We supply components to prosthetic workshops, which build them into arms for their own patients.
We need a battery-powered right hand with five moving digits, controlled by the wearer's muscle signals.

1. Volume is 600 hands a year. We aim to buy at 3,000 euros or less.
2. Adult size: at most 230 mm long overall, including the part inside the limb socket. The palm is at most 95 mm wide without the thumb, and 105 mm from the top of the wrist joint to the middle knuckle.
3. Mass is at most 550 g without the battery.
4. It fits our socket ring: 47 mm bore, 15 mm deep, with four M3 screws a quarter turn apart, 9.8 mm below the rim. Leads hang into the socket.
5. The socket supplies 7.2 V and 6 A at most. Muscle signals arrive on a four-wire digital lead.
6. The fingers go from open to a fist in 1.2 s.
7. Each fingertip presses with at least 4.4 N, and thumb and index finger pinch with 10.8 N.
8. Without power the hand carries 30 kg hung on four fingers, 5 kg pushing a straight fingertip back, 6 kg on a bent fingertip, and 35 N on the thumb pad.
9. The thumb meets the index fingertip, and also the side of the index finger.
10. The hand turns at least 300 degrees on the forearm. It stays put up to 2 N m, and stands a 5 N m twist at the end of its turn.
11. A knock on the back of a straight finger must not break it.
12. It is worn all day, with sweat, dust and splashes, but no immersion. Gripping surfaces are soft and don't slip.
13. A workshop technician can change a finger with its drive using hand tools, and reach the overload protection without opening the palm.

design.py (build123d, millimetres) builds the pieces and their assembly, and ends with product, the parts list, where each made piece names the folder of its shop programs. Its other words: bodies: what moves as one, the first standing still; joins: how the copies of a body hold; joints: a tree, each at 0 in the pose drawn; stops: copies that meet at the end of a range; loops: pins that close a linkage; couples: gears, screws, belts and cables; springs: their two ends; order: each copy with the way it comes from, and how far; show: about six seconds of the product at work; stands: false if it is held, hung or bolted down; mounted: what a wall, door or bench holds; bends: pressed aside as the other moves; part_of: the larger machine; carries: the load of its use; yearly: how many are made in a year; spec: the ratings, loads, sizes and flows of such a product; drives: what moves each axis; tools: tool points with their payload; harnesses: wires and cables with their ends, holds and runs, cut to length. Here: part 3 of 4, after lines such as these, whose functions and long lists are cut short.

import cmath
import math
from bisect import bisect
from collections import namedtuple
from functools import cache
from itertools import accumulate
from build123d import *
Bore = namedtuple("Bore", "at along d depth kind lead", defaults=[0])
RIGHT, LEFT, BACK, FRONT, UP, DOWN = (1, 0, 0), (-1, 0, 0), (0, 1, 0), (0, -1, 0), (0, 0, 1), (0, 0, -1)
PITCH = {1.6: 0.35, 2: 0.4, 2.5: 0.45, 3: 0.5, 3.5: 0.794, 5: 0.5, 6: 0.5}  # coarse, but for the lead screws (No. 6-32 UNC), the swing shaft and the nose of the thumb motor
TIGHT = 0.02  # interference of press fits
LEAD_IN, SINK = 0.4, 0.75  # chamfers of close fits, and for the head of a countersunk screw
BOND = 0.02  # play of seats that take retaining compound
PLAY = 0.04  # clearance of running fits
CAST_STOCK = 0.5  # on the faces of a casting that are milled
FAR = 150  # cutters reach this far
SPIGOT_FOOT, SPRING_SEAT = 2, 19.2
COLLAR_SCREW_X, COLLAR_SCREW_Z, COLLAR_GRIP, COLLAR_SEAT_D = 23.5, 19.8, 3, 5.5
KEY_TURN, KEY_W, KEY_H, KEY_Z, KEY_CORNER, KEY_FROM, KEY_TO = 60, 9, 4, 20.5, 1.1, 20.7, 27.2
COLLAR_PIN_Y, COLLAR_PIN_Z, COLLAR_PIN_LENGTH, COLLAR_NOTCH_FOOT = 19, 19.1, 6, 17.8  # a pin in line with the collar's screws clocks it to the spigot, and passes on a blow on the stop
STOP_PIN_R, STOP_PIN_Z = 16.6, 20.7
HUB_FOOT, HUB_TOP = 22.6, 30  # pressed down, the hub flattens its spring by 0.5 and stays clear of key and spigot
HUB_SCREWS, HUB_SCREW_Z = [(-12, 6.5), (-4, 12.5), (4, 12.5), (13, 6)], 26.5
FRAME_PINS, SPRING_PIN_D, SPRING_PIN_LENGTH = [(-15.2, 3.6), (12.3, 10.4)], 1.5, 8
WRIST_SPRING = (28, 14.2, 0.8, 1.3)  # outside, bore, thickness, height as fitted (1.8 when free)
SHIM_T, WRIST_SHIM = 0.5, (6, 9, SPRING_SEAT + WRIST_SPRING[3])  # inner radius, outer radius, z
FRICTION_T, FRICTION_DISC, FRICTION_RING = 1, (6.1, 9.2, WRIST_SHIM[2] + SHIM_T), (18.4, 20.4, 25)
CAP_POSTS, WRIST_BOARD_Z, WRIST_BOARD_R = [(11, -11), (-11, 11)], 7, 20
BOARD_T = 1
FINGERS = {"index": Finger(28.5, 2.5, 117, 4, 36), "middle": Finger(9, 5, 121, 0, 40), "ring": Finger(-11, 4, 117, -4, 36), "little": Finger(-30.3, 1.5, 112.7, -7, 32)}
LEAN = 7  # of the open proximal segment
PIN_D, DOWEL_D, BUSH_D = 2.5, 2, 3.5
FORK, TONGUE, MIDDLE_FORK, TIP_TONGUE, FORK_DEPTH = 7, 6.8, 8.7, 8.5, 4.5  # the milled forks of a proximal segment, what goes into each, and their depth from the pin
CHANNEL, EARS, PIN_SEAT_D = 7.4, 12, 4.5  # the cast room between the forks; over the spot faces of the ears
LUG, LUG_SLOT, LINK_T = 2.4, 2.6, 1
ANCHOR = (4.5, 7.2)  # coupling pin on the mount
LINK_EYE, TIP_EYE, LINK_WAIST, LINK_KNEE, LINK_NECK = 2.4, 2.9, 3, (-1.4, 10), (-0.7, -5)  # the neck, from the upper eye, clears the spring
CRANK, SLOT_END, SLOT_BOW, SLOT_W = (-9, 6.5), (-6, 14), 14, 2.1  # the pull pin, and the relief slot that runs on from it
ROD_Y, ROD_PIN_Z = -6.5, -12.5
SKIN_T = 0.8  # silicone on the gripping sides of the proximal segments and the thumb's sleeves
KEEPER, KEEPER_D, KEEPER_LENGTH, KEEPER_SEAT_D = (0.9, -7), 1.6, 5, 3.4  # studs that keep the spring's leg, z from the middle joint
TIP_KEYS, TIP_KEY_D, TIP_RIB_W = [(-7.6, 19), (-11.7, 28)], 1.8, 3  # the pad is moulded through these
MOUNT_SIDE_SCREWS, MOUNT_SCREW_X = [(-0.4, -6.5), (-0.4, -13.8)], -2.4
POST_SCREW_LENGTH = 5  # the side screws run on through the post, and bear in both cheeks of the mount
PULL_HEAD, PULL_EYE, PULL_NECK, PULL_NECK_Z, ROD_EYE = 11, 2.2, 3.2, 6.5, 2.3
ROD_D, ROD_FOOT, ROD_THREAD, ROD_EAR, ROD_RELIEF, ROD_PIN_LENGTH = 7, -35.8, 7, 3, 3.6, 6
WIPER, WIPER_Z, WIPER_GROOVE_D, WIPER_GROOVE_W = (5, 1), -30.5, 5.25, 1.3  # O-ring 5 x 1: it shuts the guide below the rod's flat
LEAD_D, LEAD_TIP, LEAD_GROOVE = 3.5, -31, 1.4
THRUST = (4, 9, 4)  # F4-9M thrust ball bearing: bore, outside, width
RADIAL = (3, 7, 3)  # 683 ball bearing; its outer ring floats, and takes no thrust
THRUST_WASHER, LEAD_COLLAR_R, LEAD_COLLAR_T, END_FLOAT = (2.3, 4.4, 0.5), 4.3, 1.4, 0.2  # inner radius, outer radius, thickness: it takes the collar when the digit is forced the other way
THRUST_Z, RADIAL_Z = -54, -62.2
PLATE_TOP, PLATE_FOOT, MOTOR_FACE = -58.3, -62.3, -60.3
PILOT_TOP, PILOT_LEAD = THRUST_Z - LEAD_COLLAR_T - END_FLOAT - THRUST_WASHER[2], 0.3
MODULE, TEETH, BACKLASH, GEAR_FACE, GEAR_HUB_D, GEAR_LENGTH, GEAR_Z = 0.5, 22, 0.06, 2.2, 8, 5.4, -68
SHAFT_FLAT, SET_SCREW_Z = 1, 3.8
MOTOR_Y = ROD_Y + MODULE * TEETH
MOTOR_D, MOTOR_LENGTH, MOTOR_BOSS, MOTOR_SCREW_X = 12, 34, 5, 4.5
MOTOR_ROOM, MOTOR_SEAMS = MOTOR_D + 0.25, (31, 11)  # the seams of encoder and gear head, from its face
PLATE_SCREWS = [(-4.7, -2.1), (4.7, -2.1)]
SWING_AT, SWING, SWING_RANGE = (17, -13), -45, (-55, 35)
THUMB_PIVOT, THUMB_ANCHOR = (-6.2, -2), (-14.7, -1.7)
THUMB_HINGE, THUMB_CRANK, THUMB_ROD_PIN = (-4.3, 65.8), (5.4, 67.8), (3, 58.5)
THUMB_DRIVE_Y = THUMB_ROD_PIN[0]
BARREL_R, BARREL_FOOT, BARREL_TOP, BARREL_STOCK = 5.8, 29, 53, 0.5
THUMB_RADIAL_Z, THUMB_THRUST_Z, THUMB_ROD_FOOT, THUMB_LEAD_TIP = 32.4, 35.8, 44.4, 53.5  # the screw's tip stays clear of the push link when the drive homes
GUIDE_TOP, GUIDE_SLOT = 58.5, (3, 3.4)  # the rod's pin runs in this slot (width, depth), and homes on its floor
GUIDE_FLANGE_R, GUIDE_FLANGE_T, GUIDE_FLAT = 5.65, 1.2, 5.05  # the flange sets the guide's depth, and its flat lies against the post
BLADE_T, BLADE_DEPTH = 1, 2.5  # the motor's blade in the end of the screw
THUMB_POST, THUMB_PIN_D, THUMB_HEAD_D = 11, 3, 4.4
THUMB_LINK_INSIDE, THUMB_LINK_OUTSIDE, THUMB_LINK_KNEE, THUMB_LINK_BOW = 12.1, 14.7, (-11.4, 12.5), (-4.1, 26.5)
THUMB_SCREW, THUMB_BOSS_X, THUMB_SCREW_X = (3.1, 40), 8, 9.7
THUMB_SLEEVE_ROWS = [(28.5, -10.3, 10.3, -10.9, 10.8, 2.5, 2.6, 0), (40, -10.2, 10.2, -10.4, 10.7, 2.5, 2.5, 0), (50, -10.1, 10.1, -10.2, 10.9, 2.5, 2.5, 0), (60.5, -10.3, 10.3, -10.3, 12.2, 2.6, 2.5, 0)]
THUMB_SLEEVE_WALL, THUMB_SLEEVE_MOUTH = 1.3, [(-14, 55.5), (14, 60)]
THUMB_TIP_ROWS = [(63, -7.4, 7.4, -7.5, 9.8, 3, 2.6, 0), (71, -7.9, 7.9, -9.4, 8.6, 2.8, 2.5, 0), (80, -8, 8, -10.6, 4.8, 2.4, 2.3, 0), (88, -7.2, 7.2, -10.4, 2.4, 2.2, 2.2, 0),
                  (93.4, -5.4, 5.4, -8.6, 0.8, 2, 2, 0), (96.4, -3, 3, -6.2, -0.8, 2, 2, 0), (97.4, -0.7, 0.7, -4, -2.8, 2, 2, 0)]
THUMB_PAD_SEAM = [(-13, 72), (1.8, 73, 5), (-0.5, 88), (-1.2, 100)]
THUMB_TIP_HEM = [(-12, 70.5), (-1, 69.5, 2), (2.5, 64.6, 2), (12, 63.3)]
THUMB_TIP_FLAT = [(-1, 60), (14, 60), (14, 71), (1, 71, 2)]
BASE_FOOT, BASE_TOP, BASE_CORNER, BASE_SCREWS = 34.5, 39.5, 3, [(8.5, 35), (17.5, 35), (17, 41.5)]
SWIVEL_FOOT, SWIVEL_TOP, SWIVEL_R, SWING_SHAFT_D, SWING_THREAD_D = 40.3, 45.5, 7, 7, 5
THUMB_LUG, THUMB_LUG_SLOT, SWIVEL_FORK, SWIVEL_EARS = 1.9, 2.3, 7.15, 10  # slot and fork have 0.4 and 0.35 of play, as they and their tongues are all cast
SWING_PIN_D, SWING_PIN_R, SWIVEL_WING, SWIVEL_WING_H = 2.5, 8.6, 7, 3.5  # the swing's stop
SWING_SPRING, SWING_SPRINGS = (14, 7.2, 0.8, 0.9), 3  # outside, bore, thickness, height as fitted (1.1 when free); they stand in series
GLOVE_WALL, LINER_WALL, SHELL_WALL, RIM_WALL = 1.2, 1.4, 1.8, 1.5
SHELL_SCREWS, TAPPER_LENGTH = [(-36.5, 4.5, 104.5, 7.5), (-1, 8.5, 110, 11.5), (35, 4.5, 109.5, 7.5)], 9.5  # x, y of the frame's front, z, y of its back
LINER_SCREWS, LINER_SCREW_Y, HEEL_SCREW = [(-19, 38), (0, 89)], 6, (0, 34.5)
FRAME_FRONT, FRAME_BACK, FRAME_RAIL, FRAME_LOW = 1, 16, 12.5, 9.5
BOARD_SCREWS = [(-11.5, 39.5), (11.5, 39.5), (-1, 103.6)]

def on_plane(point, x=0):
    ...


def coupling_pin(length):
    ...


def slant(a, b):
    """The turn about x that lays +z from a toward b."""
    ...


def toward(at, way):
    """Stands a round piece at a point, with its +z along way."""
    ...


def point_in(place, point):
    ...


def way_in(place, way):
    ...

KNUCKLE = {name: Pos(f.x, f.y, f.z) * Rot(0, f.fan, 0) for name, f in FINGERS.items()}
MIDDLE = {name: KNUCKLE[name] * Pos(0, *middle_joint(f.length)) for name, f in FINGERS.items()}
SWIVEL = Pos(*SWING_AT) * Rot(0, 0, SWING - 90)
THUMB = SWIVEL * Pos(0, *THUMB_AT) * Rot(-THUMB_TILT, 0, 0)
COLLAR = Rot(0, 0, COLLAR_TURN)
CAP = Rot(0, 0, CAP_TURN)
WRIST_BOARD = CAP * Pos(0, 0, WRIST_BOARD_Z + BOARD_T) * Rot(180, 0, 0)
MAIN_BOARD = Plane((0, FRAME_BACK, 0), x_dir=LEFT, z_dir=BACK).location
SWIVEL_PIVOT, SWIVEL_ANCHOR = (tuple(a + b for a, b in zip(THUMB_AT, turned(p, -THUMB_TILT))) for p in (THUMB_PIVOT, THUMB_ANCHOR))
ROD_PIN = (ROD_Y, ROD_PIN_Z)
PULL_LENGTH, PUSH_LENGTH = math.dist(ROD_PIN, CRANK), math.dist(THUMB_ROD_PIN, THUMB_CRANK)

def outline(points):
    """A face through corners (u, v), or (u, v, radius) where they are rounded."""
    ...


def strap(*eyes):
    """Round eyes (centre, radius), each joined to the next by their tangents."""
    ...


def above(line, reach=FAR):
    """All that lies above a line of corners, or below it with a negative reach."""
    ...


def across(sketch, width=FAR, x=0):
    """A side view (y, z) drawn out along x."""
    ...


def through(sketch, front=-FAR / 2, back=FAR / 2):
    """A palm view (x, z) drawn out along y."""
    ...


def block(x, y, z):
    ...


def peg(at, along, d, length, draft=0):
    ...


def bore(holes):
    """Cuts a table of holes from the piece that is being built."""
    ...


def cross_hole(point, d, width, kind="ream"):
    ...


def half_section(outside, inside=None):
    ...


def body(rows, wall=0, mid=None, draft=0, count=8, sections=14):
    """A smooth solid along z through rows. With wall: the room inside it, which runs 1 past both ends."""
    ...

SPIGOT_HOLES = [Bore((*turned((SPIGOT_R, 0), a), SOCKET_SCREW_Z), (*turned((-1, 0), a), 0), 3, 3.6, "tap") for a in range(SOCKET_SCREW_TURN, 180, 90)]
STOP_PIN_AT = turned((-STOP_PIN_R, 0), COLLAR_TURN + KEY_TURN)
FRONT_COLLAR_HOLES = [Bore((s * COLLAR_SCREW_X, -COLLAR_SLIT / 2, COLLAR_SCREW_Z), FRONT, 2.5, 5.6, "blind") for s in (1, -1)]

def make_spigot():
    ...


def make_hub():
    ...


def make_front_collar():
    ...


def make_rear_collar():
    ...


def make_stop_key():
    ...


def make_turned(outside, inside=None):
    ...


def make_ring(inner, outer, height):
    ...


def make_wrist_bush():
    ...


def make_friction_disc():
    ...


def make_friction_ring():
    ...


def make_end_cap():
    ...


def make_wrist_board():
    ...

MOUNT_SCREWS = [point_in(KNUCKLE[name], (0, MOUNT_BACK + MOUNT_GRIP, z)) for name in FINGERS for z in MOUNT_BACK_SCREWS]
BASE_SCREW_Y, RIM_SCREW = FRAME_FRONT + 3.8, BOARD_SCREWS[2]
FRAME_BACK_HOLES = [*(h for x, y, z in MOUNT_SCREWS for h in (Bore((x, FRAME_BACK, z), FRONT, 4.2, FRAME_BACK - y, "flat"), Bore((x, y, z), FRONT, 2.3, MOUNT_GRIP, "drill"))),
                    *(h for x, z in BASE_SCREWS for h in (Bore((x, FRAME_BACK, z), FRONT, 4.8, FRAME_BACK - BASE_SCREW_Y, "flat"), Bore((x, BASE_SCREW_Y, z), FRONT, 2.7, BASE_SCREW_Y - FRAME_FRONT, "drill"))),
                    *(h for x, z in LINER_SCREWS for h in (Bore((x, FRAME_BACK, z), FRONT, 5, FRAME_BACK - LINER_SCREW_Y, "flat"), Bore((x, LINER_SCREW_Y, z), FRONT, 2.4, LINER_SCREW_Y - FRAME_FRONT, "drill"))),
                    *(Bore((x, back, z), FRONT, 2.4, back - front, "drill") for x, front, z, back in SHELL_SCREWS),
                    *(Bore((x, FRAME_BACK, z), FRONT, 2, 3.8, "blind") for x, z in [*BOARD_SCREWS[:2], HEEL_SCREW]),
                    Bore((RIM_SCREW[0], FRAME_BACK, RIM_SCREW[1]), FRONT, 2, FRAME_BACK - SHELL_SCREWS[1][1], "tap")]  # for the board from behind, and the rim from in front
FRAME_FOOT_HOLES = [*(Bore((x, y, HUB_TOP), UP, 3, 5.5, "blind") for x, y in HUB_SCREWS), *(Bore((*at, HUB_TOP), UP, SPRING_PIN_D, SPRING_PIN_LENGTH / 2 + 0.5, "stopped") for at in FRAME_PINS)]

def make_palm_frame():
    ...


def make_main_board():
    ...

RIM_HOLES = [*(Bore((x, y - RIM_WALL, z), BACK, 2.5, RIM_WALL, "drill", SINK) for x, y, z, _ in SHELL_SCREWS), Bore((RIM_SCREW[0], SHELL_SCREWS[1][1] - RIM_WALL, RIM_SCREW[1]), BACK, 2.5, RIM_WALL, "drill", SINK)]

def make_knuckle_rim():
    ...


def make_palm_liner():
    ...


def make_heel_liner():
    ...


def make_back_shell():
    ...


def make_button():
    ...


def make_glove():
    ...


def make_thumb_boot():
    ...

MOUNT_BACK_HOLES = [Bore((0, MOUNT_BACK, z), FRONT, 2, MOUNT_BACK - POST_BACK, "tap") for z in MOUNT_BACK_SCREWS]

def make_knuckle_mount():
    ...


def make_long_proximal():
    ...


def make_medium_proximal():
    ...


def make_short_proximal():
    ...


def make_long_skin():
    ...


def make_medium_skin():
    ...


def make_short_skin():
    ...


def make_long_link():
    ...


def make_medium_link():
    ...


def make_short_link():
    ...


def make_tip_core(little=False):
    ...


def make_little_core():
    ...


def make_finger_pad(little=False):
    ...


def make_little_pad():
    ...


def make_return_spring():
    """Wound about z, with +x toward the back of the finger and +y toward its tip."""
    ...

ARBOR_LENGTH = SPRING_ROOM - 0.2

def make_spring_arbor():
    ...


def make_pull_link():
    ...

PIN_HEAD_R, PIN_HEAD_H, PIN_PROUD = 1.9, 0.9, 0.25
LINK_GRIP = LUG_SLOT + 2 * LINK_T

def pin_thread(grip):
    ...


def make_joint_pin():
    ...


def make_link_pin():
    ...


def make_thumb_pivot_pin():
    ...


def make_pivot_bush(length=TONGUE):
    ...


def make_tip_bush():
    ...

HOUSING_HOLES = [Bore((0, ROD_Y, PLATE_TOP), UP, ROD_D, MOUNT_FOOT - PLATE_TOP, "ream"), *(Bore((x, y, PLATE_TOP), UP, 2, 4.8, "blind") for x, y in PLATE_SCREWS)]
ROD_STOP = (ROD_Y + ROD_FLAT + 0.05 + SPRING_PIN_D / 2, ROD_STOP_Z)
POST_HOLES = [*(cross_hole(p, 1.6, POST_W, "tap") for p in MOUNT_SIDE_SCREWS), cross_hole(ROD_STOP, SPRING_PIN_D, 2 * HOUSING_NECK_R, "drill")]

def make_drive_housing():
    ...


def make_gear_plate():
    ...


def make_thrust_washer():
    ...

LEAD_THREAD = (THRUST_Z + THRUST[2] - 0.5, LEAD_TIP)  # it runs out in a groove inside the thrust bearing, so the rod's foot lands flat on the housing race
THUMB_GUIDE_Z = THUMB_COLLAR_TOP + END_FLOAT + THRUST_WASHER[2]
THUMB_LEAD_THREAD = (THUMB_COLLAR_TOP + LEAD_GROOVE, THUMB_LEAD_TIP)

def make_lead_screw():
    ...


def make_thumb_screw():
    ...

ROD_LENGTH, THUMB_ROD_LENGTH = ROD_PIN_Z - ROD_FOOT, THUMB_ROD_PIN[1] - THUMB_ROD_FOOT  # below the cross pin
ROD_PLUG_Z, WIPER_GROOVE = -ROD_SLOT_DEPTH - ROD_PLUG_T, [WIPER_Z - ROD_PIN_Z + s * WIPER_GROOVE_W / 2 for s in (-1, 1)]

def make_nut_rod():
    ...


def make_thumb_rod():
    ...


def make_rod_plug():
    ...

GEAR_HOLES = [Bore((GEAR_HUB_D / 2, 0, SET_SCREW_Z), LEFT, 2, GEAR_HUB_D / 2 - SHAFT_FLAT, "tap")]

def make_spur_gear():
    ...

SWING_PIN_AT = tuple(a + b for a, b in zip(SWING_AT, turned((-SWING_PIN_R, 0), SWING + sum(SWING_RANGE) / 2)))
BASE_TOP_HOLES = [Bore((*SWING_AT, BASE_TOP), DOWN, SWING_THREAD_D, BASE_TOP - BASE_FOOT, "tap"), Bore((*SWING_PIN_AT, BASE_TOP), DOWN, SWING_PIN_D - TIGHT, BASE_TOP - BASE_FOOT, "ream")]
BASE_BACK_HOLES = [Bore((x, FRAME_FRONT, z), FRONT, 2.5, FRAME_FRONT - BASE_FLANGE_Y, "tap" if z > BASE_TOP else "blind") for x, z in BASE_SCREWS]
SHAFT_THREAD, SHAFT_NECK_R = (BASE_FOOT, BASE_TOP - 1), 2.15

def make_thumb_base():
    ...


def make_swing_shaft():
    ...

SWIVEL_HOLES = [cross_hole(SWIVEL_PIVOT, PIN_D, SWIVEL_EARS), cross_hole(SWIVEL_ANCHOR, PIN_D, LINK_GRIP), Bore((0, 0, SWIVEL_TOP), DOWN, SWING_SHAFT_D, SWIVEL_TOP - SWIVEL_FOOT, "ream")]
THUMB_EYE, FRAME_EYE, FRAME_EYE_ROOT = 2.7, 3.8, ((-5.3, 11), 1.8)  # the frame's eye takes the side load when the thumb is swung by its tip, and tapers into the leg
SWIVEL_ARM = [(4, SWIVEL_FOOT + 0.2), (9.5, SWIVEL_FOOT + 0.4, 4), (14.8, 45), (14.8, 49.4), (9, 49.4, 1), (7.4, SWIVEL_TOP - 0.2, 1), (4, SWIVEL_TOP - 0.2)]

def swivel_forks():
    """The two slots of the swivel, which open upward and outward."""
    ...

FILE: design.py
def swivel_casting(stock=CAST_STOCK):
    behind = SWING_PIN_R * math.cos(math.radians(SWING_RANGE[1] - SWING_RANGE[0]) / 2) - SWING_PIN_D / 2
    with BuildPart() as swivel:
        add(block((-SWIVEL_WING, SWIVEL_WING), (-behind, 0), (SWIVEL_FOOT - stock, SWIVEL_FOOT + SWIVEL_WING_H)))  # a wing meets the stop pin at each end of the swing
        add(peg((0, 0, SWIVEL_FOOT - stock), UP, 2 * SWIVEL_R, SWIVEL_TOP - SWIVEL_FOOT + 2 * stock))  # both faces are milled: their distance sets the springs
        with BuildSketch(Plane.YZ):
            add(outline(SWIVEL_ARM))
            add(strap((SWIVEL_ANCHOR, LINK_EYE), ((SWIVEL_ANCHOR[0] - 1, 47), 3.2)))
        extrude(amount=LINK_GRIP / 2, both=True)
        extrude(Plane.YZ * strap((SWIVEL_PIVOT, THUMB_EYE), ((SWIVEL_PIVOT[0] - 5, SWIVEL_PIVOT[1] - 1.2), THUMB_EYE)), amount=SWIVEL_EARS / 2, both=True)
        add(swivel_forks(), mode=Mode.SUBTRACT)
    return swivel.part


def make_swivel():
    with BuildPart() as swivel:
        add(swivel_casting(stock=0))
        bore(SWIVEL_HOLES)
    return swivel.part


THUMB_FRAME_HOLES = [cross_hole(THUMB_PIVOT, BUSH_D, TONGUE), cross_hole(THUMB_HINGE, THUMB_PIN_D, THUMB_POST),
                     *(Bore(on_plane(THUMB_SCREW, s * THUMB_BOSS_X), (-s, 0, 0), 1.6, 4, "tap") for s in (1, -1))]
BARREL_FLOOR = THUMB_RADIAL_Z - 0.7
BARREL_SEATS = [Bore((0, THUMB_DRIVE_Y, BARREL_TOP), DOWN, THRUST[1] + BOND, BARREL_TOP - THUMB_THRUST_Z, "flat", 0.3), Bore((0, THUMB_DRIVE_Y, THUMB_THRUST_Z), DOWN, RADIAL[1] + BOND / 2, THUMB_THRUST_Z - THUMB_RADIAL_Z + 0.15, "flat", 0.3)]
BARREL_RELIEF = Bore((0, THUMB_DRIVE_Y, THUMB_THRUST_Z), DOWN, 6.8, THUMB_THRUST_Z - BARREL_FLOOR, "flat")
BARREL_THREAD = Bore((0, THUMB_DRIVE_Y, BARREL_FLOOR), DOWN, 6, BARREL_FLOOR - BARREL_FOOT, "tap")
# The leg grows with its bending moment to 10 x 5 under the barrel: 100 MPa at most with 49 N on the pad.
THUMB_LEG = [(-3.3, THUMB_PIVOT[1]), (-3.3, BARREL_FOOT), (1, BARREL_FOOT), (1, BARREL_TOP - 2), (-7, BARREL_TOP - 2), (-8.3, BARREL_FOOT, 40), (-7.2, 6, 8), (-8, THUMB_PIVOT[1])]
THUMB_LEG_SIDE = [(TONGUE / 2, -10), (TONGUE / 2, 18, 20), (5, BARREL_FOOT - 2, 20), (5, BARREL_FOOT + 6, 20), (TONGUE / 2, BARREL_TOP)]  # (x, z)


def guide_flange(gap=0):
    with BuildSketch() as plan:
        Circle(GUIDE_FLANGE_R + 2 * gap)
        add(above([(-10, -GUIDE_FLAT - gap), (10, -GUIDE_FLAT - gap)], -10), mode=Mode.SUBTRACT)
    return plan.sketch


def thumb_fork(stock=0):
    """The room for the tip's tongue, and that over the barrel, which is cast with stock."""
    over = extrude(Pos(0, THUMB_DRIVE_Y, BARREL_TOP + stock) * guide_flange(0.05), amount=40, mode=Mode.PRIVATE)
    return block((-FORK / 2, FORK / 2), (-12, 0), (THUMB_HINGE[1] - 3.6, 90)) + over + block((-7, 7), (0, 10), (BARREL_TOP + stock, 90))


def motor_cradle():
    """The room for the motor, where it passes the frame's eye."""
    foot = THUMB_PIVOT[1] - FAR
    return peg((0, THUMB_DRIVE_Y, foot), UP, MOTOR_D + 0.5, FRAME_EYE_ROOT[0][1] - foot)


def thumb_frame_casting():
    with BuildPart() as frame:
        with BuildSketch(Plane.YZ):  # the leg runs down ahead of the motor to the flexion pivot
            add(outline(THUMB_LEG))
            add(strap((THUMB_PIVOT, FRAME_EYE), FRAME_EYE_ROOT))
        extrude(amount=BARREL_R, both=True)
        add(through(outline([*THUMB_LEG_SIDE, *((-x, *rest) for x, *rest in THUMB_LEG_SIDE[::-1])])), mode=Mode.INTERSECT)
        add(peg((0, THUMB_DRIVE_Y, BARREL_FOOT), UP, 2 * BARREL_R, BARREL_TOP + BARREL_STOCK - BARREL_FOOT))
        extrude(Plane.YZ * strap(((THUMB_HINGE[0] - 0.2, BARREL_TOP - 2), 2.8), (THUMB_HINGE, 3)), amount=THUMB_POST / 2, both=True)
        add(peg(on_plane(THUMB_SCREW, -THUMB_BOSS_X), RIGHT, 3.4, 2 * THUMB_BOSS_X))
        add([thumb_fork(BARREL_STOCK), motor_cradle()], mode=Mode.SUBTRACT)
    return frame.part


def make_thumb_frame():
    with BuildPart() as frame:
        add(thumb_frame_casting())
        add(thumb_fork(), mode=Mode.SUBTRACT)
        bore([*BARREL_SEATS, BARREL_RELIEF, BARREL_THREAD, *THUMB_FRAME_HOLES])
    return frame.part


GUIDE_R = THRUST[1] / 2 - BOND

GUIDE_OUTSIDE = [(GUIDE_R - 0.15, THUMB_GUIDE_Z), (GUIDE_R, THUMB_GUIDE_Z + 0.5), (GUIDE_R, BARREL_TOP), (GUIDE_FLANGE_R, BARREL_TOP), (GUIDE_FLANGE_R, BARREL_TOP + GUIDE_FLANGE_T), (GUIDE_R, BARREL_TOP + GUIDE_FLANGE_T), (GUIDE_R, GUIDE_TOP)]
GUIDE_INSIDE = [(ROD_D / 2, THUMB_GUIDE_Z), (ROD_D / 2, GUIDE_TOP)]


def make_rod_guide():
    width, depth = GUIDE_SLOT
    with BuildPart() as guide:
        revolve(half_section(GUIDE_OUTSIDE, GUIDE_INSIDE), Axis.Z)
        add(block((-6, 6), (-6, -GUIDE_FLAT), (BARREL_TOP, GUIDE_TOP)), mode=Mode.SUBTRACT)
        add(block((-5, 5), (-width / 2, width / 2), (GUIDE_TOP - depth, GUIDE_TOP)), mode=Mode.SUBTRACT)
    return guide.part


THUMB_LINK_HOLES = [cross_hole(THUMB_ANCHOR, PIN_D, THUMB_LUG), cross_hole(THUMB_ROD_PIN, PIN_D - TIGHT, THUMB_LINK_OUTSIDE)]


def thumb_link_plan():
    inside, outside, knee = THUMB_LINK_INSIDE / 2, THUMB_LINK_OUTSIDE / 2, THUMB_LINK_KNEE[1]
    half = [(THUMB_LUG / 2, -10), (THUMB_LUG / 2, knee - 6.5, 2), (outside, knee + 2.5, 4), (outside, 70), (inside, 70), (inside, knee + 3.2, 3)]
    return outline([*half, (0, knee - 3, 1.5), *((-x, *rest) for x, *rest in half[::-1])])


def thumb_link_casting():
    with BuildPart() as link:  # a wishbone that straddles the drive
        add(across(strap((THUMB_ANCHOR, LINK_EYE), (THUMB_LINK_KNEE, 1.5), (THUMB_LINK_BOW, 1.4), (THUMB_ROD_PIN, ROD_EYE)), 20))
        add(through(thumb_link_plan()), mode=Mode.INTERSECT)
    return link.part


def make_thumb_link():
    with BuildPart() as link:
        add(thumb_link_casting())
        bore(THUMB_LINK_HOLES)
    return link.part


PUSH_T = 2.5
PUSH_HOLES = [Bore((0, 0, PUSH_T), DOWN, PIN_D + PLAY, PUSH_T, "ream"), Bore((0, PUSH_LENGTH, PUSH_T), DOWN, THUMB_PIN_D + TIGHT, PUSH_T, "ream")]


def make_push_link():
    with BuildPart() as link:
        extrude(strap(((0, 0), LINK_EYE), ((0, PUSH_LENGTH), 2.7)), amount=PUSH_T)
        bore(PUSH_HOLES)
    return link.part


THUMB_SEAM = 0.15
SLEEVE_RIBS = [(-8.05, 36), (-7.4, 53)]  # (y, z) of the ribs that lie against the frame, so that a half can't turn on its screw


def thumb_sleeve_casting(side):
    ribs = [block((-20, 20), (-20, y), (z - 0.8, z + 0.8)) for y, z in SLEEVE_RIBS]
    with BuildPart() as half:
        add(body(THUMB_SLEEVE_ROWS, sections=8))
        add(body(THUMB_SLEEVE_ROWS, THUMB_SLEEVE_WALL, sections=8) - peg(on_plane(THUMB_SCREW, THUMB_BOSS_X), RIGHT, 5.6, 3) - ribs, mode=Mode.SUBTRACT)
        add(across(above(THUMB_SLEEVE_MOUTH)), mode=Mode.SUBTRACT)
        add(block((-20, THUMB_SEAM), (-20, 20), (0, 80)), mode=Mode.SUBTRACT)
        add(peg(on_plane(THUMB_SCREW, THUMB_SCREW_X), RIGHT, 3.5, 3), mode=Mode.SUBTRACT)
        if side < 0:
            mirror(about=Plane.YZ, mode=Mode.REPLACE)
    return half.part


def thumb_sleeve_holes(side):
    return [Bore(on_plane(THUMB_SCREW, side * THUMB_SCREW_X), (-side, 0, 0), 1.7, THUMB_SCREW_X - THUMB_BOSS_X, "drill", SINK)]


def make_front_sleeve(side=1):
    with BuildPart() as half:
        add(thumb_sleeve_casting(side))
        bore(thumb_sleeve_holes(side))
    return half.part


def make_rear_sleeve():
    return make_front_sleeve(-1)


def make_front_skin(side=1):
    """The silicone on the pad side of a sleeve half, from the boot's edge to the sleeve's mouth."""
    view = outline([(-15, 33.2), (-5, 33.2), (-5, 56.7), (-15, 55.1)])
    with BuildPart() as skin:
        add(body(THUMB_SLEEVE_ROWS, -SKIN_T, sections=8) & across(view, 30, 15 + THUMB_SEAM))
        add(body(THUMB_SLEEVE_ROWS, sections=8), mode=Mode.SUBTRACT)
        if side < 0:
            mirror(about=Plane.YZ, mode=Mode.REPLACE)
    return skin.part


def make_rear_skin():
    return make_front_skin(-1)


THUMB_TIP_HOLES = [cross_hole(THUMB_HINGE, THUMB_PIN_D + TIGHT, TONGUE), cross_hole(THUMB_CRANK, THUMB_PIN_D, THUMB_POST)]
THUMB_RIB, THUMB_KEY = [(2, 71), (-6, 71), (-6.5, 90, 2), (0.5, 93)], (-3.3, 83)


@cache
def thumb_tip_skin():
    return body(THUMB_TIP_ROWS, count=6, sections=18)


def thumb_pad_field():
    rib = across(outline(THUMB_RIB), TIP_RIB_W) - peg(on_plane(THUMB_KEY, -5), RIGHT, 2.5, 10)
    return across(outline([*THUMB_PAD_SEAM, (THUMB_PAD_SEAM[0][0], THUMB_PAD_SEAM[-1][1])])) - rib


def push_slot():
    y, z = THUMB_CRANK
    return across(outline([(y - 5.4, 45), (y + 10, 45), (y + 10, z + 3.4), (y - 3.2, z + 3.4), (y - 5.4, z - 2)]), LUG_SLOT + 0.1)


def thumb_tip_casting():
    with BuildPart() as tip:
        add(thumb_tip_skin() - thumb_pad_field())
        add(across(above(THUMB_TIP_HEM, 0)), mode=Mode.SUBTRACT)
        add(across(strap((THUMB_HINGE, 2.8), ((THUMB_HINGE[0] + 1, 69.2), 2.8)), TONGUE - 0.2))
        add(push_slot(), mode=Mode.SUBTRACT)
        for side in (1, -1):  # flats under the heads of the crank pin
            add(across(outline(THUMB_TIP_FLAT), 4, side * (THUMB_POST / 2 + 2)), mode=Mode.SUBTRACT)
    return tip.part


def make_thumb_tip():
    with BuildPart() as tip:
        add(thumb_tip_casting())
        bore(THUMB_TIP_HOLES)
    return tip.part


def make_thumb_pad():
    with BuildPart() as pad:
        add(thumb_tip_skin())
        add(thumb_pad_field(), mode=Mode.INTERSECT)
    return pad.part


BARREL_PIN_R, BARREL_HEAD_H, BARREL_SLOT = (THUMB_PIN_D - TIGHT) / 2, 1.3, (1, 0.6)
BARREL_PIN_OUTSIDE = [(THUMB_HEAD_D / 2 - 0.3, -BARREL_HEAD_H), (THUMB_HEAD_D / 2, 0.3 - BARREL_HEAD_H), (THUMB_HEAD_D / 2, 0), (BARREL_PIN_R, 0), (BARREL_PIN_R, THUMB_POST - 0.4), (BARREL_PIN_R - 0.2, THUMB_POST - 0.1)]
BARREL_PIN_HOLE = Bore((0, 0, THUMB_POST - 0.1), DOWN, 2, 4.6, "blind")


def make_barrel_pin():
    with BuildPart() as pin:
        revolve(half_section(BARREL_PIN_OUTSIDE), Axis.Z)
        add(block((-BARREL_SLOT[0] / 2, BARREL_SLOT[0] / 2), (-3, 3), (-BARREL_HEAD_H, BARREL_SLOT[1] - BARREL_HEAD_H)), mode=Mode.SUBTRACT)
        bore([BARREL_PIN_HOLE])
    return pin.part


# ======== Bought parts

def make_screw(d, length, head_d, head_h, drive, point=0):
    with BuildPart() as screw:
        edge = 0.1 * d if drive == "socket" else 0.5 * head_h
        revolve(half_section([(0.2 if point else 0.38 * d, -length), (d / 2, (point or 0.12 * d) - length), (d / 2, 0), (head_d / 2, 0), (head_d / 2, head_h, edge)]), Axis.Z)
        with BuildSketch(Plane.XY.offset(head_h)):
            if drive == "socket":
                RegularPolygon(0.4 * d, 6, major_radius=False)
            elif drive == "slot":
                Rectangle(0.3 * d, 2 * head_d)
            else:
                Rectangle(0.25 * d, 1.1 * d)
                Rectangle(1.1 * d, 0.25 * d)
        extrude(amount=-head_h / 2, mode=Mode.SUBTRACT)
    return screw.part


def make_sunk_screw(d, length, head_d, point=0):
    with BuildPart() as screw:
        revolve(half_section([(0.2 if point else 0.38 * d, -length), (d / 2, (point or 0.12 * d) - length), (d / 2, (d - head_d) / 2 - 0.1), (head_d / 2, -0.1), (head_d / 2, 0)]), Axis.Z)
        with BuildSketch():
            Rectangle(0.25 * d, d)
            Rectangle(d, 0.25 * d)
        extrude(amount=-0.3 * d, mode=Mode.SUBTRACT)
    return screw.part


def make_set_screw():
    with BuildPart() as screw:
        revolve(half_section([(0.75, -3), (1, -2.76), (1, 0)]), Axis.Z)
        with BuildSketch():
            RegularPolygon(0.45, 6, major_radius=False)
        extrude(amount=-0.8, mode=Mode.SUBTRACT)
    return screw.part


def make_dowel(d, length):
    return make_turned([(0.4 * d, 0), (d / 2, 0.1 * d), (d / 2, length - 0.1 * d), (0.4 * d, length)])


def make_spring_pin():
    with BuildPart() as pin:
        add(make_dowel(SPRING_PIN_D, SPRING_PIN_LENGTH))
        Hole(0.45)
        add(block((0, 1), (-0.08, 0.08), (0, SPRING_PIN_LENGTH)), mode=Mode.SUBTRACT)
    return pin.part


def make_grooved_stud():
    return make_turned([(0.6, -KEEPER_LENGTH), (KEEPER_D / 2, 0.3 - KEEPER_LENGTH), (KEEPER_D / 2, 0), (1.45, 0), (1.45, 1.1, 1)])


def make_o_ring(inside, cord):
    with BuildPart() as ring:
        Torus((inside + cord) / 2, cord / 2)
    return ring.part


def make_disc_spring(outside, inside, thickness, height):
    return make_turned([(outside / 2, 0), (outside / 2, thickness)], [(inside / 2, height - thickness), (inside / 2, height)])


def make_gear_motor(nose_d, nose_h, face_screws):
    """Its face lies on z = 0 and its shaft points to +z: gear head, motor and encoder follow each other downward."""
    r = MOTOR_D / 2
    seams = [corner for z in MOTOR_SEAMS for corner in ((r, -z - 0.2), (r - 0.2, -z), (r, 0.2 - z))]
    with BuildPart() as motor:
        revolve(half_section([(r - 0.4, -MOTOR_LENGTH), (r, 0.4 - MOTOR_LENGTH), *seams, (r, 0), (nose_d / 2, 0), (nose_d / 2, nose_h)]), Axis.Z)
        add(peg((0, 0, -5), UP, RADIAL[0] + PLAY, 10), mode=Mode.SUBTRACT)
        for x in face_screws:
            add(peg((x, 0, 0), DOWN, 1.6, 3), mode=Mode.SUBTRACT)
    return motor.part


def make_motor_shaft():
    length = MOTOR_FACE - GEAR_Z
    with BuildPart() as shaft:
        revolve(half_section([(RADIAL[0] / 2, -5), (RADIAL[0] / 2, length - 0.3), (RADIAL[0] / 2 - 0.3, length)]), Axis.Z)
        add(block((SHAFT_FLAT, 3), (-3, 3), (length - GEAR_LENGTH - 0.5, length)), mode=Mode.SUBTRACT)
    return shaft.part


def make_blade_shaft():
    root = THUMB_RADIAL_Z - BARREL_FOOT - 0.3
    with BuildPart() as shaft:
        add(peg((0, 0, -5), UP, RADIAL[0], 5 + root))
        add(block((TIGHT - BLADE_T / 2, BLADE_T / 2 - TIGHT), (-1.3, 1.3), (root, root + BLADE_DEPTH)))
    return shaft.part


PLUG_SIZE = (13, 6.6, 5)
PLUG = Pos(4.5, -30.5, 0) * Rot(0, 0, -20) * Rot(0, -10, 0)
SIGNAL_PLUG_SIZE = (5, 5.4, 3.2)
SIGNAL_PLUG = Pos(26, 14, 0) * Rot(0, 0, 115)  # lies behind the wrist


def make_power_plug():
    length, width, height = PLUG_SIZE
    with BuildPart() as plug:
        Box(length, width, height, align=(Align.MIN, Align.CENTER, Align.MIN))
        fillet(plug.edges().filter_by(Axis.X), 0.6)
        add(block((length - 6, length), (0.7 - width / 2, width / 2 - 0.7), (0.7, height - 0.7)), mode=Mode.SUBTRACT)
        add(through(outline([(length - 5, height), (length - 5, height + 1.2), (length - 3.5, height + 1.2), (length - 1.5, height)]), -1.2, 1.2))  # catch
    return plug.part


def make_signal_plug():
    length, width, height = SIGNAL_PLUG_SIZE
    with BuildPart() as plug:
        Box(length, width, height, align=(Align.MIN, Align.CENTER, Align.MIN))
        with Locations((length, 0, height / 2)), GridLocations(0, 1.25, 1, 4):
            Box(4, 0.7, 1.4, mode=Mode.SUBTRACT)
    return plug.part


# ======== Assembly

def in_fingers(piece, *places):
    return [KNUCKLE[name] * place * piece for name in FINGERS for place in places or [Pos()]]


def pinned(point, width, side=-1):
    """Lays a pin, bush or dowel across a digit, from one side."""
    return toward(on_plane(point, side * width / 2), (-side, 0, 0))


def linked(a, b, x):
    """Lays a flat link from a toward b."""
    return Pos(x, *a) * Rot(slant(a, b), 0, 0) * Plane.YZ.location


def coupling_links(piece, *names):
    return [KNUCKLE[name] * linked(ANCHOR, coupling_pin(FINGERS[name].length), x) * piece for name in names for x in (-LINK_GRIP / 2, LUG_SLOT / 2)]


if __name__ == "__main__":
    leaning, lead_axis, motor_axis, thumb_axis = Rot(LEAN, 0, 0), Pos(0, ROD_Y), Pos(0, MOTOR_Y), THUMB * Pos(0, THUMB_DRIVE_Y)
    gears = [lead_axis * Pos(0, 0, GEAR_Z), motor_axis * Pos(0, 0, GEAR_Z) * Rot(0, 0, 90)]
    radials = [*(KNUCKLE[name] * lead_axis * Pos(0, 0, RADIAL_Z + z) for name in FINGERS for z in (0, RADIAL[2])), thumb_axis * Pos(0, 0, THUMB_RADIAL_Z)]
    thrusts = [*(KNUCKLE[name] * lead_axis * Pos(0, 0, THRUST_Z + THRUST[2]) * Rot(180, 0, 0) for name in FINGERS), thumb_axis * Pos(0, 0, THUMB_THRUST_Z)]
    inner_ring, outer_ring = make_ring(RADIAL[0] / 2, 2.15, RADIAL[2]), make_turned([(3.5, 0), (3.5, 3)], [(2.9, 0), (2.9, 0.3), (2.2, 0.3), (2.2, 2.7), (2.9, 2.7), (2.9, 3)])
    housing_race, shaft_race = make_ring(2.1, THRUST[1] / 2, 2.8), make_ring(THRUST[0] / 2, 4.4, 1.2)
    medium_proximal, medium_link, tip_core, finger_pad, spring = make_medium_proximal(), make_medium_link(), make_tip_core(), make_finger_pad(), make_return_spring()
    joint_pin, link_pin, pivot_bush, barrel_pin = make_joint_pin(), make_link_pin(), make_pivot_bush(), make_barrel_pin()
    spring_pin, cap_screw, hub_screw, collar_screw = make_spring_pin(), make_screw(2, 6, 3.8, 2, "socket"), make_screw(3, 8, 5.5, 3, "socket"), make_screw(2.5, 8, 4.5, 2.5, "socket")
    small_screw, board_screw, pivot_screw = make_screw(1.6, POST_SCREW_LENGTH, 3.2, 1.3, "cross"), make_screw(2, 4, 4, 1.6, "cross"), make_screw(2, 4, 4, 1.3, "slot")
    tapper, cap_tapper, pin_screw, sleeve_screw = make_screw(2.2, TAPPER_LENGTH, 4.2, 1.8, "cross", 1.76), make_screw(2, 5, 3.6, 1.5, "cross"), make_screw(1.6, 3, 3.6, 0.7, "cross"), make_sunk_screw(1.6, 5, 3)
    sunk_tapper, tip_bush, medium_skin = make_sunk_screw(2.2, TAPPER_LENGTH, 3.8, 1.76), make_tip_bush(), make_medium_skin()
    arbor, stud, thrust_washer, disc_spring = make_spring_arbor(), make_grooved_stud(), make_thrust_washer(), make_disc_spring(*SWING_SPRING)
    joint_pins, thumb_pin = [joint[name] * pinned((0, 0), EARS, 1) for name in FINGERS for joint in (KNUCKLE, MIDDLE)], THUMB * pinned(THUMB_PIVOT, SWIVEL_EARS, 1)
    link_pins = [*(KNUCKLE[name] * pinned(p, LINK_GRIP, 1) for name, f in FINGERS.items() for p in (ANCHOR, coupling_pin(f.length))), THUMB * pinned(THUMB_ANCHOR, LINK_GRIP, 1)]
    assembly = Compound(children=[
        Pos() * make_spigot(),  # Wrist spigot-1
        COLLAR * make_front_collar(),  # Front collar-1
        COLLAR * make_rear_collar(),  # Rear collar-1
        *[COLLAR * toward((s * COLLAR_SCREW_X, COLLAR_GRIP, COLLAR_SCREW_Z), BACK) * collar_screw for s in (1, -1)],  # Collar screw
        COLLAR * Rot(0, 0, KEY_TURN) * make_stop_key(),  # Stop key-1
        COLLAR * toward((0, COLLAR_PIN_Y, COLLAR_PIN_Z), BACK) * make_dowel(DOWEL_D, COLLAR_PIN_LENGTH),  # Collar pin-1
        Pos() * make_wrist_bush(),  # Wrist bush-1
        Pos(0, 0, SPRING_SEAT) * make_disc_spring(*WRIST_SPRING),  # Wrist disc spring-1
        Pos(0, 0, WRIST_SHIM[2]) * make_ring(*WRIST_SHIM[:2], SHIM_T),  # Wrist shim-1
        Pos(0, 0, FRICTION_DISC[2]) * make_friction_disc(),  # Friction disc-1
        Pos(0, 0, FRICTION_RING[2]) * make_friction_ring(),  # Friction ring-1
        CAP * make_end_cap(),  # End cap-1
        WRIST_BOARD * make_wrist_board(),  # Wrist board-1
        *[CAP * Pos(x, y, WRIST_BOARD_Z + BOARD_T) * cap_tapper for x, y in CAP_POSTS],  # Wrist board screw
        PLUG * make_power_plug(),  # Power plug-1
        SIGNAL_PLUG * make_signal_plug(),  # Signal plug-1
        Pos() * make_hub(),  # Wrist hub-1
        Pos(*STOP_PIN_AT, STOP_PIN_Z) * make_dowel(1.5, 8),  # Stop pin-1
        *[Pos(*at, HUB_TOP - SPRING_PIN_LENGTH / 2) * spring_pin for at in FRAME_PINS],  # Frame pin
        *[toward((x, y, HUB_SCREW_Z), DOWN) * hub_screw for x, y in HUB_SCREWS],  # Hub screw
        Pos() * make_palm_frame(),  # Palm frame-1
        MAIN_BOARD * make_main_board(),  # Main board-1
        *[toward((x, FRAME_BACK + BOARD_T, z), BACK) * board_screw for x, z in [*BOARD_SCREWS, HEEL_SCREW]],  # Pan screw
        Pos() * make_knuckle_rim(),  # Knuckle rim-1
        toward(RIM_HOLES[-1].at, FRONT) * make_sunk_screw(2, 5, 3.8),  # Rim screw-1
        Pos() * make_palm_liner(),  # Palm shell-1
        Pos() * make_heel_liner(),  # Heel shell-1
        *[toward((x, LINER_SCREW_Y, z), BACK) * tapper for x, z in LINER_SCREWS],  # Palm shell screw
        Pos() * make_back_shell(),  # Back shell-1
        *[toward((x, y - RIM_WALL, z), FRONT) * sunk_tapper for x, y, z, _ in SHELL_SCREWS],  # Back shell screw
        Pos() * make_button(),  # Button-1
        Pos() * make_glove(),  # Glove-1
        *in_fingers(make_drive_housing()),  # Drive housing
        *in_fingers(make_gear_plate()),  # Gear plate
        *in_fingers(make_screw(2, 8, 3.8, 2, "socket"), *(toward((x, y, PLATE_FOOT), DOWN) for x, y in PLATE_SCREWS)),  # Gear plate screw
        *in_fingers(make_gear_motor(MOTOR_BOSS, 1, (MOTOR_SCREW_X, -MOTOR_SCREW_X)), motor_axis * Pos(0, 0, MOTOR_FACE) * Rot(180, 0, 0)),  # Gear motor
        *in_fingers(make_motor_shaft(), motor_axis * Pos(0, 0, MOTOR_FACE) * Rot(180, 0, -90)),  # Gear motor shaft
        *in_fingers(make_sunk_screw(1.6, 4, 3), *(toward((s * MOTOR_SCREW_X, MOTOR_Y, PLATE_FOOT), DOWN) for s in (1, -1))),  # Motor screw
        *in_fingers(make_spur_gear(), *gears),  # Spur gear
        *in_fingers(make_set_screw(), *(gear * toward((SHAFT_FLAT + 3, 0, SET_SCREW_Z), RIGHT) for gear in gears)),  # Set screw
        *in_fingers(make_lead_screw(), lead_axis),  # Lead screw
        *[place * inner_ring for place in radials],  # Bearing inner ring
        *[place * outer_ring for place in radials],  # Bearing outer ring
        *[place * housing_race for place in thrusts],  # Thrust bearing housing race
        *[place * Pos(0, 0, 2.8) * shaft_race for place in thrusts],  # Thrust bearing shaft race
        *in_fingers(thrust_washer, lead_axis * Pos(0, 0, PILOT_TOP)),  # Thrust washer
        *in_fingers(make_nut_rod(), Pos(0, *ROD_PIN)),  # Nut rod
        *in_fingers(make_rod_plug(), lead_axis * Pos(0, 0, ROD_PIN_Z + ROD_PLUG_Z)),  # Rod plug
        *in_fingers(make_o_ring(*WIPER), lead_axis * Pos(0, 0, WIPER_Z)),  # Rod wiper
        *in_fingers(spring_pin, pinned(ROD_STOP, SPRING_PIN_LENGTH)),  # Rod stop pin
        *in_fingers(make_pull_link(), Pos(0, *ROD_PIN) * Rot(slant(ROD_PIN, CRANK), 0, 0)),  # Pull link
        *in_fingers(make_dowel(PIN_D, ROD_PIN_LENGTH), pinned(ROD_PIN, ROD_PIN_LENGTH)),  # Rod pin
        *in_fingers(make_dowel(DOWEL_D, 12), pinned(CRANK, 12)),  # Pull pin
        *in_fingers(make_knuckle_mount()),  # Knuckle mount
        *in_fingers(small_screw, *(toward(on_plane(p, MOUNT_SCREW_X), LEFT) for p in MOUNT_SIDE_SCREWS)),  # Post screw
        *[toward(at, BACK) * cap_screw for at in MOUNT_SCREWS],  # Mount screw
        KNUCKLE["middle"] * leaning * make_long_proximal(),  # Long finger segment-1
        *[KNUCKLE[name] * leaning * medium_proximal for name in ("index", "ring")],  # Medium finger segment
        KNUCKLE["little"] * leaning * make_short_proximal(),  # Short finger segment-1
        KNUCKLE["middle"] * leaning * make_long_skin(),  # Long finger skin-1
        *[KNUCKLE[name] * leaning * medium_skin for name in ("index", "ring")],  # Medium finger skin
        KNUCKLE["little"] * leaning * make_short_skin(),  # Short finger skin-1
        *coupling_links(make_long_link(), "middle"),  # Long coupling link
        *coupling_links(medium_link, "index", "ring"),  # Medium coupling link
        *coupling_links(make_short_link(), "little"),  # Short coupling link
        *[MIDDLE[name] * tip_core for name in ("index", "middle", "ring")],  # Finger tip core
        *[MIDDLE[name] * finger_pad for name in ("index", "middle", "ring")],  # Finger pad
        MIDDLE["little"] * make_little_core(),  # Little finger core-1
        MIDDLE["little"] * make_little_pad(),  # Little finger pad-1
        *[MIDDLE[name] * leaning * Plane.YZ.location * spring for name in FINGERS],  # Return spring
        *[MIDDLE[name] * pinned((0, 0), ARBOR_LENGTH) * arbor for name in FINGERS],  # Spring arbor
        *[MIDDLE[name] * leaning * toward(on_plane(KEEPER, s * EARS / 2), (s, 0, 0)) * stud for name in FINGERS for s in (-1, 1)],  # Keeper pin
        *[place * joint_pin for place in joint_pins],  # Joint pin
        *in_fingers(pivot_bush, pinned((0, 0), TONGUE)),  # Pivot bush
        *[MIDDLE[name] * pinned((0, 0), TIP_TONGUE) * tip_bush for name in FINGERS],  # Tip bush
        *[place * link_pin for place in link_pins],  # Link pin
        *[place * Pos(0, 0, EARS + PIN_PROUD) * pin_screw for place in joint_pins],  # Joint screw
        *[place * Pos(0, 0, LINK_GRIP + PIN_PROUD) * pin_screw for place in link_pins],  # Link screw
        Pos() * make_thumb_base(),  # Thumb base-1
        *[toward((x, BASE_SCREW_Y, z), BACK) * collar_screw for x, z in BASE_SCREWS],  # Thumb base screw
        Pos(*SWING_AT, BASE_TOP) * make_ring(3.6, SWIVEL_R, SWIVEL_FOOT - BASE_TOP),  # Friction washer-1
        *[toward((*SWING_AT, SWIVEL_TOP + (k + k % 2) * SWING_SPRING[3]), DOWN if k % 2 else UP) * disc_spring for k in range(SWING_SPRINGS)],  # Disc spring
        Pos(*SWING_PIN_AT, BASE_FOOT) * make_dowel(SWING_PIN_D, 8),  # Swing stop pin-1
        Pos(*SWING_AT) * make_swing_shaft(),  # Swing shaft-1
        SWIVEL * make_swivel(),  # Thumb swivel-1
        THUMB * make_thumb_frame(),  # Thumb frame-1
        THUMB * pinned(THUMB_PIVOT, TONGUE) * pivot_bush,  # Pivot bush-5
        thumb_pin * make_thumb_pivot_pin(),  # Thumb pivot pin-1
        thumb_pin * Pos(0, 0, SWIVEL_EARS + PIN_PROUD) * pin_screw,  # Joint screw-9
        thumb_axis * Pos(0, 0, BARREL_FOOT) * make_gear_motor(6, 3, ()),  # Thumb motor-1
        thumb_axis * Pos(0, 0, BARREL_FOOT) * make_blade_shaft(),  # Thumb motor shaft-1
        thumb_axis * make_thumb_screw(),  # Thumb lead screw-1
        thumb_axis * Pos(0, 0, THUMB_GUIDE_Z - THRUST_WASHER[2]) * thrust_washer,  # Thrust washer-5
        thumb_axis * make_rod_guide(),  # Rod guide-1
        THUMB * Pos(0, *THUMB_ROD_PIN) * make_thumb_rod(),  # Thumb nut rod-1
        THUMB * make_thumb_link(),  # Thumb wishbone-1
        THUMB * pinned(THUMB_ROD_PIN, 16) * make_dowel(PIN_D, 16),  # Thumb rod pin-1
        THUMB * linked(THUMB_ROD_PIN, THUMB_CRANK, -PUSH_T / 2) * make_push_link(),  # Push link-1
        THUMB * make_thumb_tip(),  # Thumb tip core-1
        THUMB * make_thumb_pad(),  # Thumb pad-1
        *[THUMB * toward(on_plane(p, THUMB_POST / 2), LEFT) * Rot(0, 0, 30) * barrel_pin for p in (THUMB_HINGE, THUMB_CRANK)],  # Barrel pin
        *[THUMB * toward(on_plane(p, -THUMB_POST / 2), LEFT) * pivot_screw for p in (THUMB_HINGE, THUMB_CRANK)],  # Barrel screw
        THUMB * make_front_sleeve(),  # Front thumb sleeve-1
        THUMB * make_rear_sleeve(),  # Rear thumb sleeve-1
        THUMB * make_front_skin(),  # Front thumb skin-1
        THUMB * make_rear_skin(),  # Rear thumb skin-1
        *[THUMB * toward(on_plane(THUMB_SCREW, s * THUMB_SCREW_X), (s, 0, 0)) * sleeve_screw for s in (1, -1)],  # Sleeve screw
        THUMB * make_thumb_boot(),  # Thumb boot-1
    ])


# ======== Product

def copies(piece, *numbers):
    return [f"{piece}-{n}" for n in numbers]


def ones(*pieces):
    return [f"{piece}-1" for piece in pieces]


def put(names, way=None, travel=15, place=Pos()):
    step = {"put": [names] if isinstance(names, str) else names}
    return {**step, "from": way_in(place, way), "travel": travel} if way else step


def hinge(name, on, moves, place, point, axis=RIGHT, **more):
    return {"name": name, "type": "hinge", "on": on, "moves": moves, "at": point_in(place, on_plane(point)), "axis": way_in(place, axis), **more}


def loop(first, second, place, point):
    return {"between": [first, second], "at": point_in(place, on_plane(point)), "axis": way_in(place, RIGHT)}


def made(folder, material, finish, *holes, **more):
    tapped = [{"male": False, "d": h.d, "pitch": PITCH[h.d], "from": h.at, "to": tuple(Vector(h.at) + Vector(h.along) * h.depth)} for h in holes if h.kind in ("tap", "blind")]
    return {"folder": folder, "material": material, "finish": finish, **({"threads": tapped} if tapped else {}), **more}


def thread(male, d, start, end, x=0):
    return {"male": male, "d": d, "pitch": PITCH[d], "from": [x, 0, start], "to": [x, 0, end]}


SATIN, ANODISED, GREEN, WHITE = "#cfcbc4 satin nickel", "#cfcbc4 anodised aluminium", "#979a84 rubber", "#e4e6ea plastic"
CAST = "aluminium A356"  # solution treated and aged to T6 before it is cut
TOUGH = "alloy steel 42CrMo4"  # quenched and tempered to 30 HRC before it is cut
PIN_STEEL = "stainless steel 420"  # bar as tempered to 800 MPa
HARD, SOFT, BRONZE = "aluminium 7075-T6", "aluminium 6061-T6", "phosphor bronze"
STRIP, TURNED = "stainless spring steel 301", "stainless steel 303"

# One 12 x 20 motor in both: 22,000 rpm free, 2.8 ohm, 3.1 mN m an ampere, 4.6 W at most; its two-stage head passes 80% of the torque.
FINGER_MOTOR = "coreless planetary gear motor 12 mm, 7.2 V 4.6 W, 20:1, 1100 rpm free, 0.045 N m at 0.9 A and 710 rpm (short-time duty), 0.09 N m peak at 1.8 A, Hall encoder"
THUMB_MOTOR = "coreless planetary gear motor 12 mm, 7.2 V 4.6 W, 40:1, 550 rpm free, 0.09 N m at 0.9 A and 355 rpm (short-time duty), 0.18 N m peak at 1.8 A, Hall encoder"
THRUST_BEARING = "thrust ball bearing F4-9M, 4 x 9 x 4"
pieces = {
    "Wrist spigot": made("spigot", SOFT, ANODISED, *SPIGOT_HOLES),
    "Front collar": made("front_collar", SOFT, ANODISED, *FRONT_COLLAR_HOLES),
    "Rear collar": made("rear_collar", SOFT, ANODISED),
    "Stop key": made("stop_key", TOUGH, SATIN),
    "Wrist bush": made("wrist_bush", "acetal (POM)", "white plastic"),
    "Friction disc": made("friction_disc", "acetal (POM)", "black plastic"),
    "Friction ring": made("friction_ring", "acetal (POM)", "black plastic"),
    "End cap": made("end_cap", "ABS", WHITE),
    "Wrist board": made("wrist_board", "FR4", "green plastic"),
    "Wrist hub": made("hub", SOFT, "aluminium"),
    "Palm frame": made("palm_frame", HARD, "aluminium", *FRAME_BACK_HOLES, *FRAME_FOOT_HOLES),
    "Main board": made("main_board", "FR4", "green plastic"),
    "Knuckle rim": made("knuckle_rim", CAST, SATIN),
    "Palm shell": made("palm_liner", "PC-ABS", "black plastic"),
    "Heel shell": made("heel_liner", "PC-ABS", "black plastic"),
    "Back shell": made("back_shell", "PC-ABS", WHITE),
    "Button": made("button", "TPU", "#5f6b52 rubber"),
    "Glove": made("glove", "silicone", GREEN),
    "Thumb boot": made("thumb_boot", "silicone", GREEN),
    "Drive housing": made("drive_housing", HARD, "aluminium", *HOUSING_HOLES, *POST_HOLES),
    "Gear plate": made("gear_plate", HARD, "aluminium"),
    "Spur gear": made("spur_gear", HARD, "#5b574c anodised aluminium", *GEAR_HOLES),
    "Lead screw": made("lead_screw", PIN_STEEL, "stainless steel", threads=[thread(True, LEAD_D, *LEAD_THREAD)]),
    "Nut rod": made("nut_rod", BRONZE, "nickel", threads=[thread(False, LEAD_D, -ROD_LENGTH, ROD_THREAD - ROD_LENGTH)]),  # thread and guide have PTFE grease, which plug and wiper keep in; the bore is left empty for the screw
    "Rod plug": made("rod_plug", BRONZE, "bronze"),
    "Thrust washer": made("thrust_washer", BRONZE, "bronze"),
    "Pull link": made("pull_link", HARD, SATIN),
    "Knuckle mount": made("knuckle_mount", HARD, SATIN, *MOUNT_BACK_HOLES),
    **{f"{size} finger segment": made(f"{size.lower()}_proximal", CAST, SATIN) for size in ("Long", "Medium", "Short")},
    **{f"{size} finger skin": made(f"{size.lower()}_skin", "silicone", GREEN) for size in ("Long", "Medium", "Short")},
    **{f"{size} coupling link": made(f"{size.lower()}_link", STRIP, "stainless steel") for size in ("Long", "Medium", "Short")},
    "Finger tip core": made("tip_core", CAST, SATIN),
    "Little finger core": made("little_core", CAST, SATIN),
    "Finger pad": made("finger_pad", "silicone", GREEN),
    "Little finger pad": made("little_pad", "silicone", GREEN),
    "Return spring": made("return_spring", "spring steel", "blackened steel", flexible=True),
    "Spring arbor": made("spring_arbor", "acetal (POM)", "black plastic"),
    "Joint pin": made("joint_pin", PIN_STEEL, "stainless steel", pin_thread(EARS)),
    "Link pin": made("link_pin", PIN_STEEL, "stainless steel", pin_thread(LINK_GRIP)),
    "Thumb pivot pin": made("thumb_pivot_pin", PIN_STEEL, "stainless steel", pin_thread(SWIVEL_EARS)),
    "Pivot bush": made("pivot_bush", BRONZE, "bronze"),
    "Tip bush": made("tip_bush", BRONZE, "bronze"),
    "Thumb base": made("thumb_base", HARD, "aluminium", *BASE_TOP_HOLES, *BASE_BACK_HOLES),
    "Swing shaft": made("swing_shaft", TOUGH, "nickel", threads=[thread(True, SWING_THREAD_D, *SHAFT_THREAD)]),
    "Thumb swivel": made("swivel", TOUGH, "nickel"),
    "Thumb frame": made("thumb_frame", CAST, SATIN, BARREL_THREAD, *THUMB_FRAME_HOLES),
    "Thumb lead screw": made("thumb_screw", PIN_STEEL, "stainless steel", threads=[thread(True, LEAD_D, *THUMB_LEAD_THREAD)]),
    "Rod guide": made("rod_guide", TURNED, "stainless steel"),
    "Thumb nut rod": made("thumb_rod", BRONZE, "nickel", threads=[thread(False, LEAD_D, -THUMB_ROD_LENGTH, ROD_THREAD - THUMB_ROD_LENGTH)]),
    "Thumb wishbone": made("thumb_link", TOUGH, "nickel"),
    "Push link": made("push_link", BRONZE, "nickel"),
    "Thumb tip core": made("thumb_tip", CAST, SATIN),
    "Thumb pad": made("thumb_pad", "silicone", GREEN),
    "Barrel pin": made("barrel_pin", TURNED, "stainless steel", BARREL_PIN_HOLE),
    "Front thumb sleeve": made("front_sleeve", CAST, SATIN),
    "Rear thumb sleeve": made("rear_sleeve", CAST, SATIN),
    "Front thumb skin": made("front_skin", "silicone", GREEN),
    "Rear thumb skin": made("rear_skin", "silicone", GREEN),
    "Gear motor": {"bought": FINGER_MOTOR, "material": "steel", "finish": "nickel", "grams": 16, "threads": [thread(False, 1.6, 0, -3, s * MOTOR_SCREW_X) for s in (1, -1)]},
    "Gear motor shaft": {"bought": FINGER_MOTOR, "material": "steel", "finish": "steel", "grams": 0.7},
    "Thumb motor": {"bought": THUMB_MOTOR, "material": "steel", "finish": "nickel", "grams": 17, "threads": [thread(True, 6, 0, 3)]},
    "Thumb motor shaft": {"bought": THUMB_MOTOR, "material": "steel", "finish": "steel", "grams": 0.5},
    "Rod wiper": {"bought": "ORING 5x1"},
    "Bearing inner ring": {"bought": "BEARING 683"},
    "Bearing outer ring": {"bought": "BEARING 683"},
    "Thrust bearing housing race": {"bought": THRUST_BEARING, "material": "bearing steel 100Cr6", "finish": "steel", "grams": 0.6},
    "Thrust bearing shaft race": {"bought": THRUST_BEARING, "material": "bearing steel 100Cr6", "finish": "steel", "grams": 0.4},
    "Wrist disc spring": {"bought": "disc spring DIN 2093 C, 28 x 14.2 x 0.8, 801 N", "material": "spring steel 51CrV4", "finish": "phosphated, dark grey", "grams": 2.87, "flexible": True},
    "Wrist shim": {"bought": "shim ring DIN 988 12 x 18 x 0.5", "material": STRIP, "finish": "stainless steel", "grams": 0.55},
    "Disc spring": {"bought": "disc spring DIN 2093 A, 14 x 7.2 x 0.8, 797 N", "material": "spring steel 51CrV4", "finish": "phosphated, dark grey", "grams": 0.71, "flexible": True},
    "Friction washer": {"bought": "washer of phenolic cotton laminate, 7.2 x 14 x 0.8", "material": "phenolic", "finish": "brown plastic", "grams": 0.12},
    "Power plug": {"bought": "two-pole wire-to-wire plug, 2.5 pitch", "material": "PA6", "finish": "white plastic", "grams": 0.5},
    "Signal plug": {"bought": "four-pole crimp plug, 1.25 pitch", "material": "PA6", "finish": "white plastic", "grams": 0.1},
    # Every machine screw, and the thumb motor's nose, goes in with medium thread lock.
    **{name: {"bought": size} for size, names in {
        "ISO4762 M3x8": ["Hub screw"], "ISO4762 M2.5x8": ["Collar screw", "Thumb base screw"], "ISO4762 M2x8": ["Gear plate screw"], "ISO4762 M2x6": ["Mount screw"],
        "ISO7045 M2x4": ["Pan screw"], "ISO4026 M2x3": ["Set screw"],
        "TAPPING 2.2x9.5": ["Palm shell screw"]}.items() for name in names},
    **{name: {"bought": f"hardened dowel pin {d} m6 x {length}, steel, ISO 8734", "material": "bearing steel 100Cr6", "finish": "steel", "grams": round(0.0062 * d * d * length, 2)}
       for name, d, length in [("Stop pin", 1.5, 8), ("Collar pin", DOWEL_D, COLLAR_PIN_LENGTH), ("Thumb rod pin", PIN_D, 16), ("Swing stop pin", SWING_PIN_D, 8)]},
    **{name: {"bought": f"hardened dowel pin {d} m6 x {length}, stainless C1, ISO 8734", "material": PIN_STEEL, "finish": "stainless steel", "grams": round(0.0061 * d * d * length, 2)}
       for name, d, length in [("Rod pin", PIN_D, ROD_PIN_LENGTH), ("Pull pin", DOWEL_D, 12)]},
    **{name: {"bought": "slotted spring pin ISO 8752 1.5 x 8", "material": STRIP, "finish": "stainless steel", "grams": 0.07} for name in ("Rod stop pin", "Frame pin")},
    "Keeper pin": {"bought": "round-head grooved pin ISO 8746 1.6 x 5", "material": TURNED, "finish": "stainless steel", "grams": 0.1},
    **{name: {"bought": f"{kind} M1.6 x {length}, cross recess", "material": "stainless steel 304", "finish": "stainless steel", "grams": 0.08, "threads": [thread(True, 1.6, start, -length)]}
       for name, kind, start, length in [("Motor screw", "countersunk screw ISO 7046", -0.8, 4), ("Sleeve screw", "countersunk screw ISO 7046", -0.8, 5), ("Joint screw", "wafer head screw", 0, 3), ("Link screw", "wafer head screw", 0, 3)]},
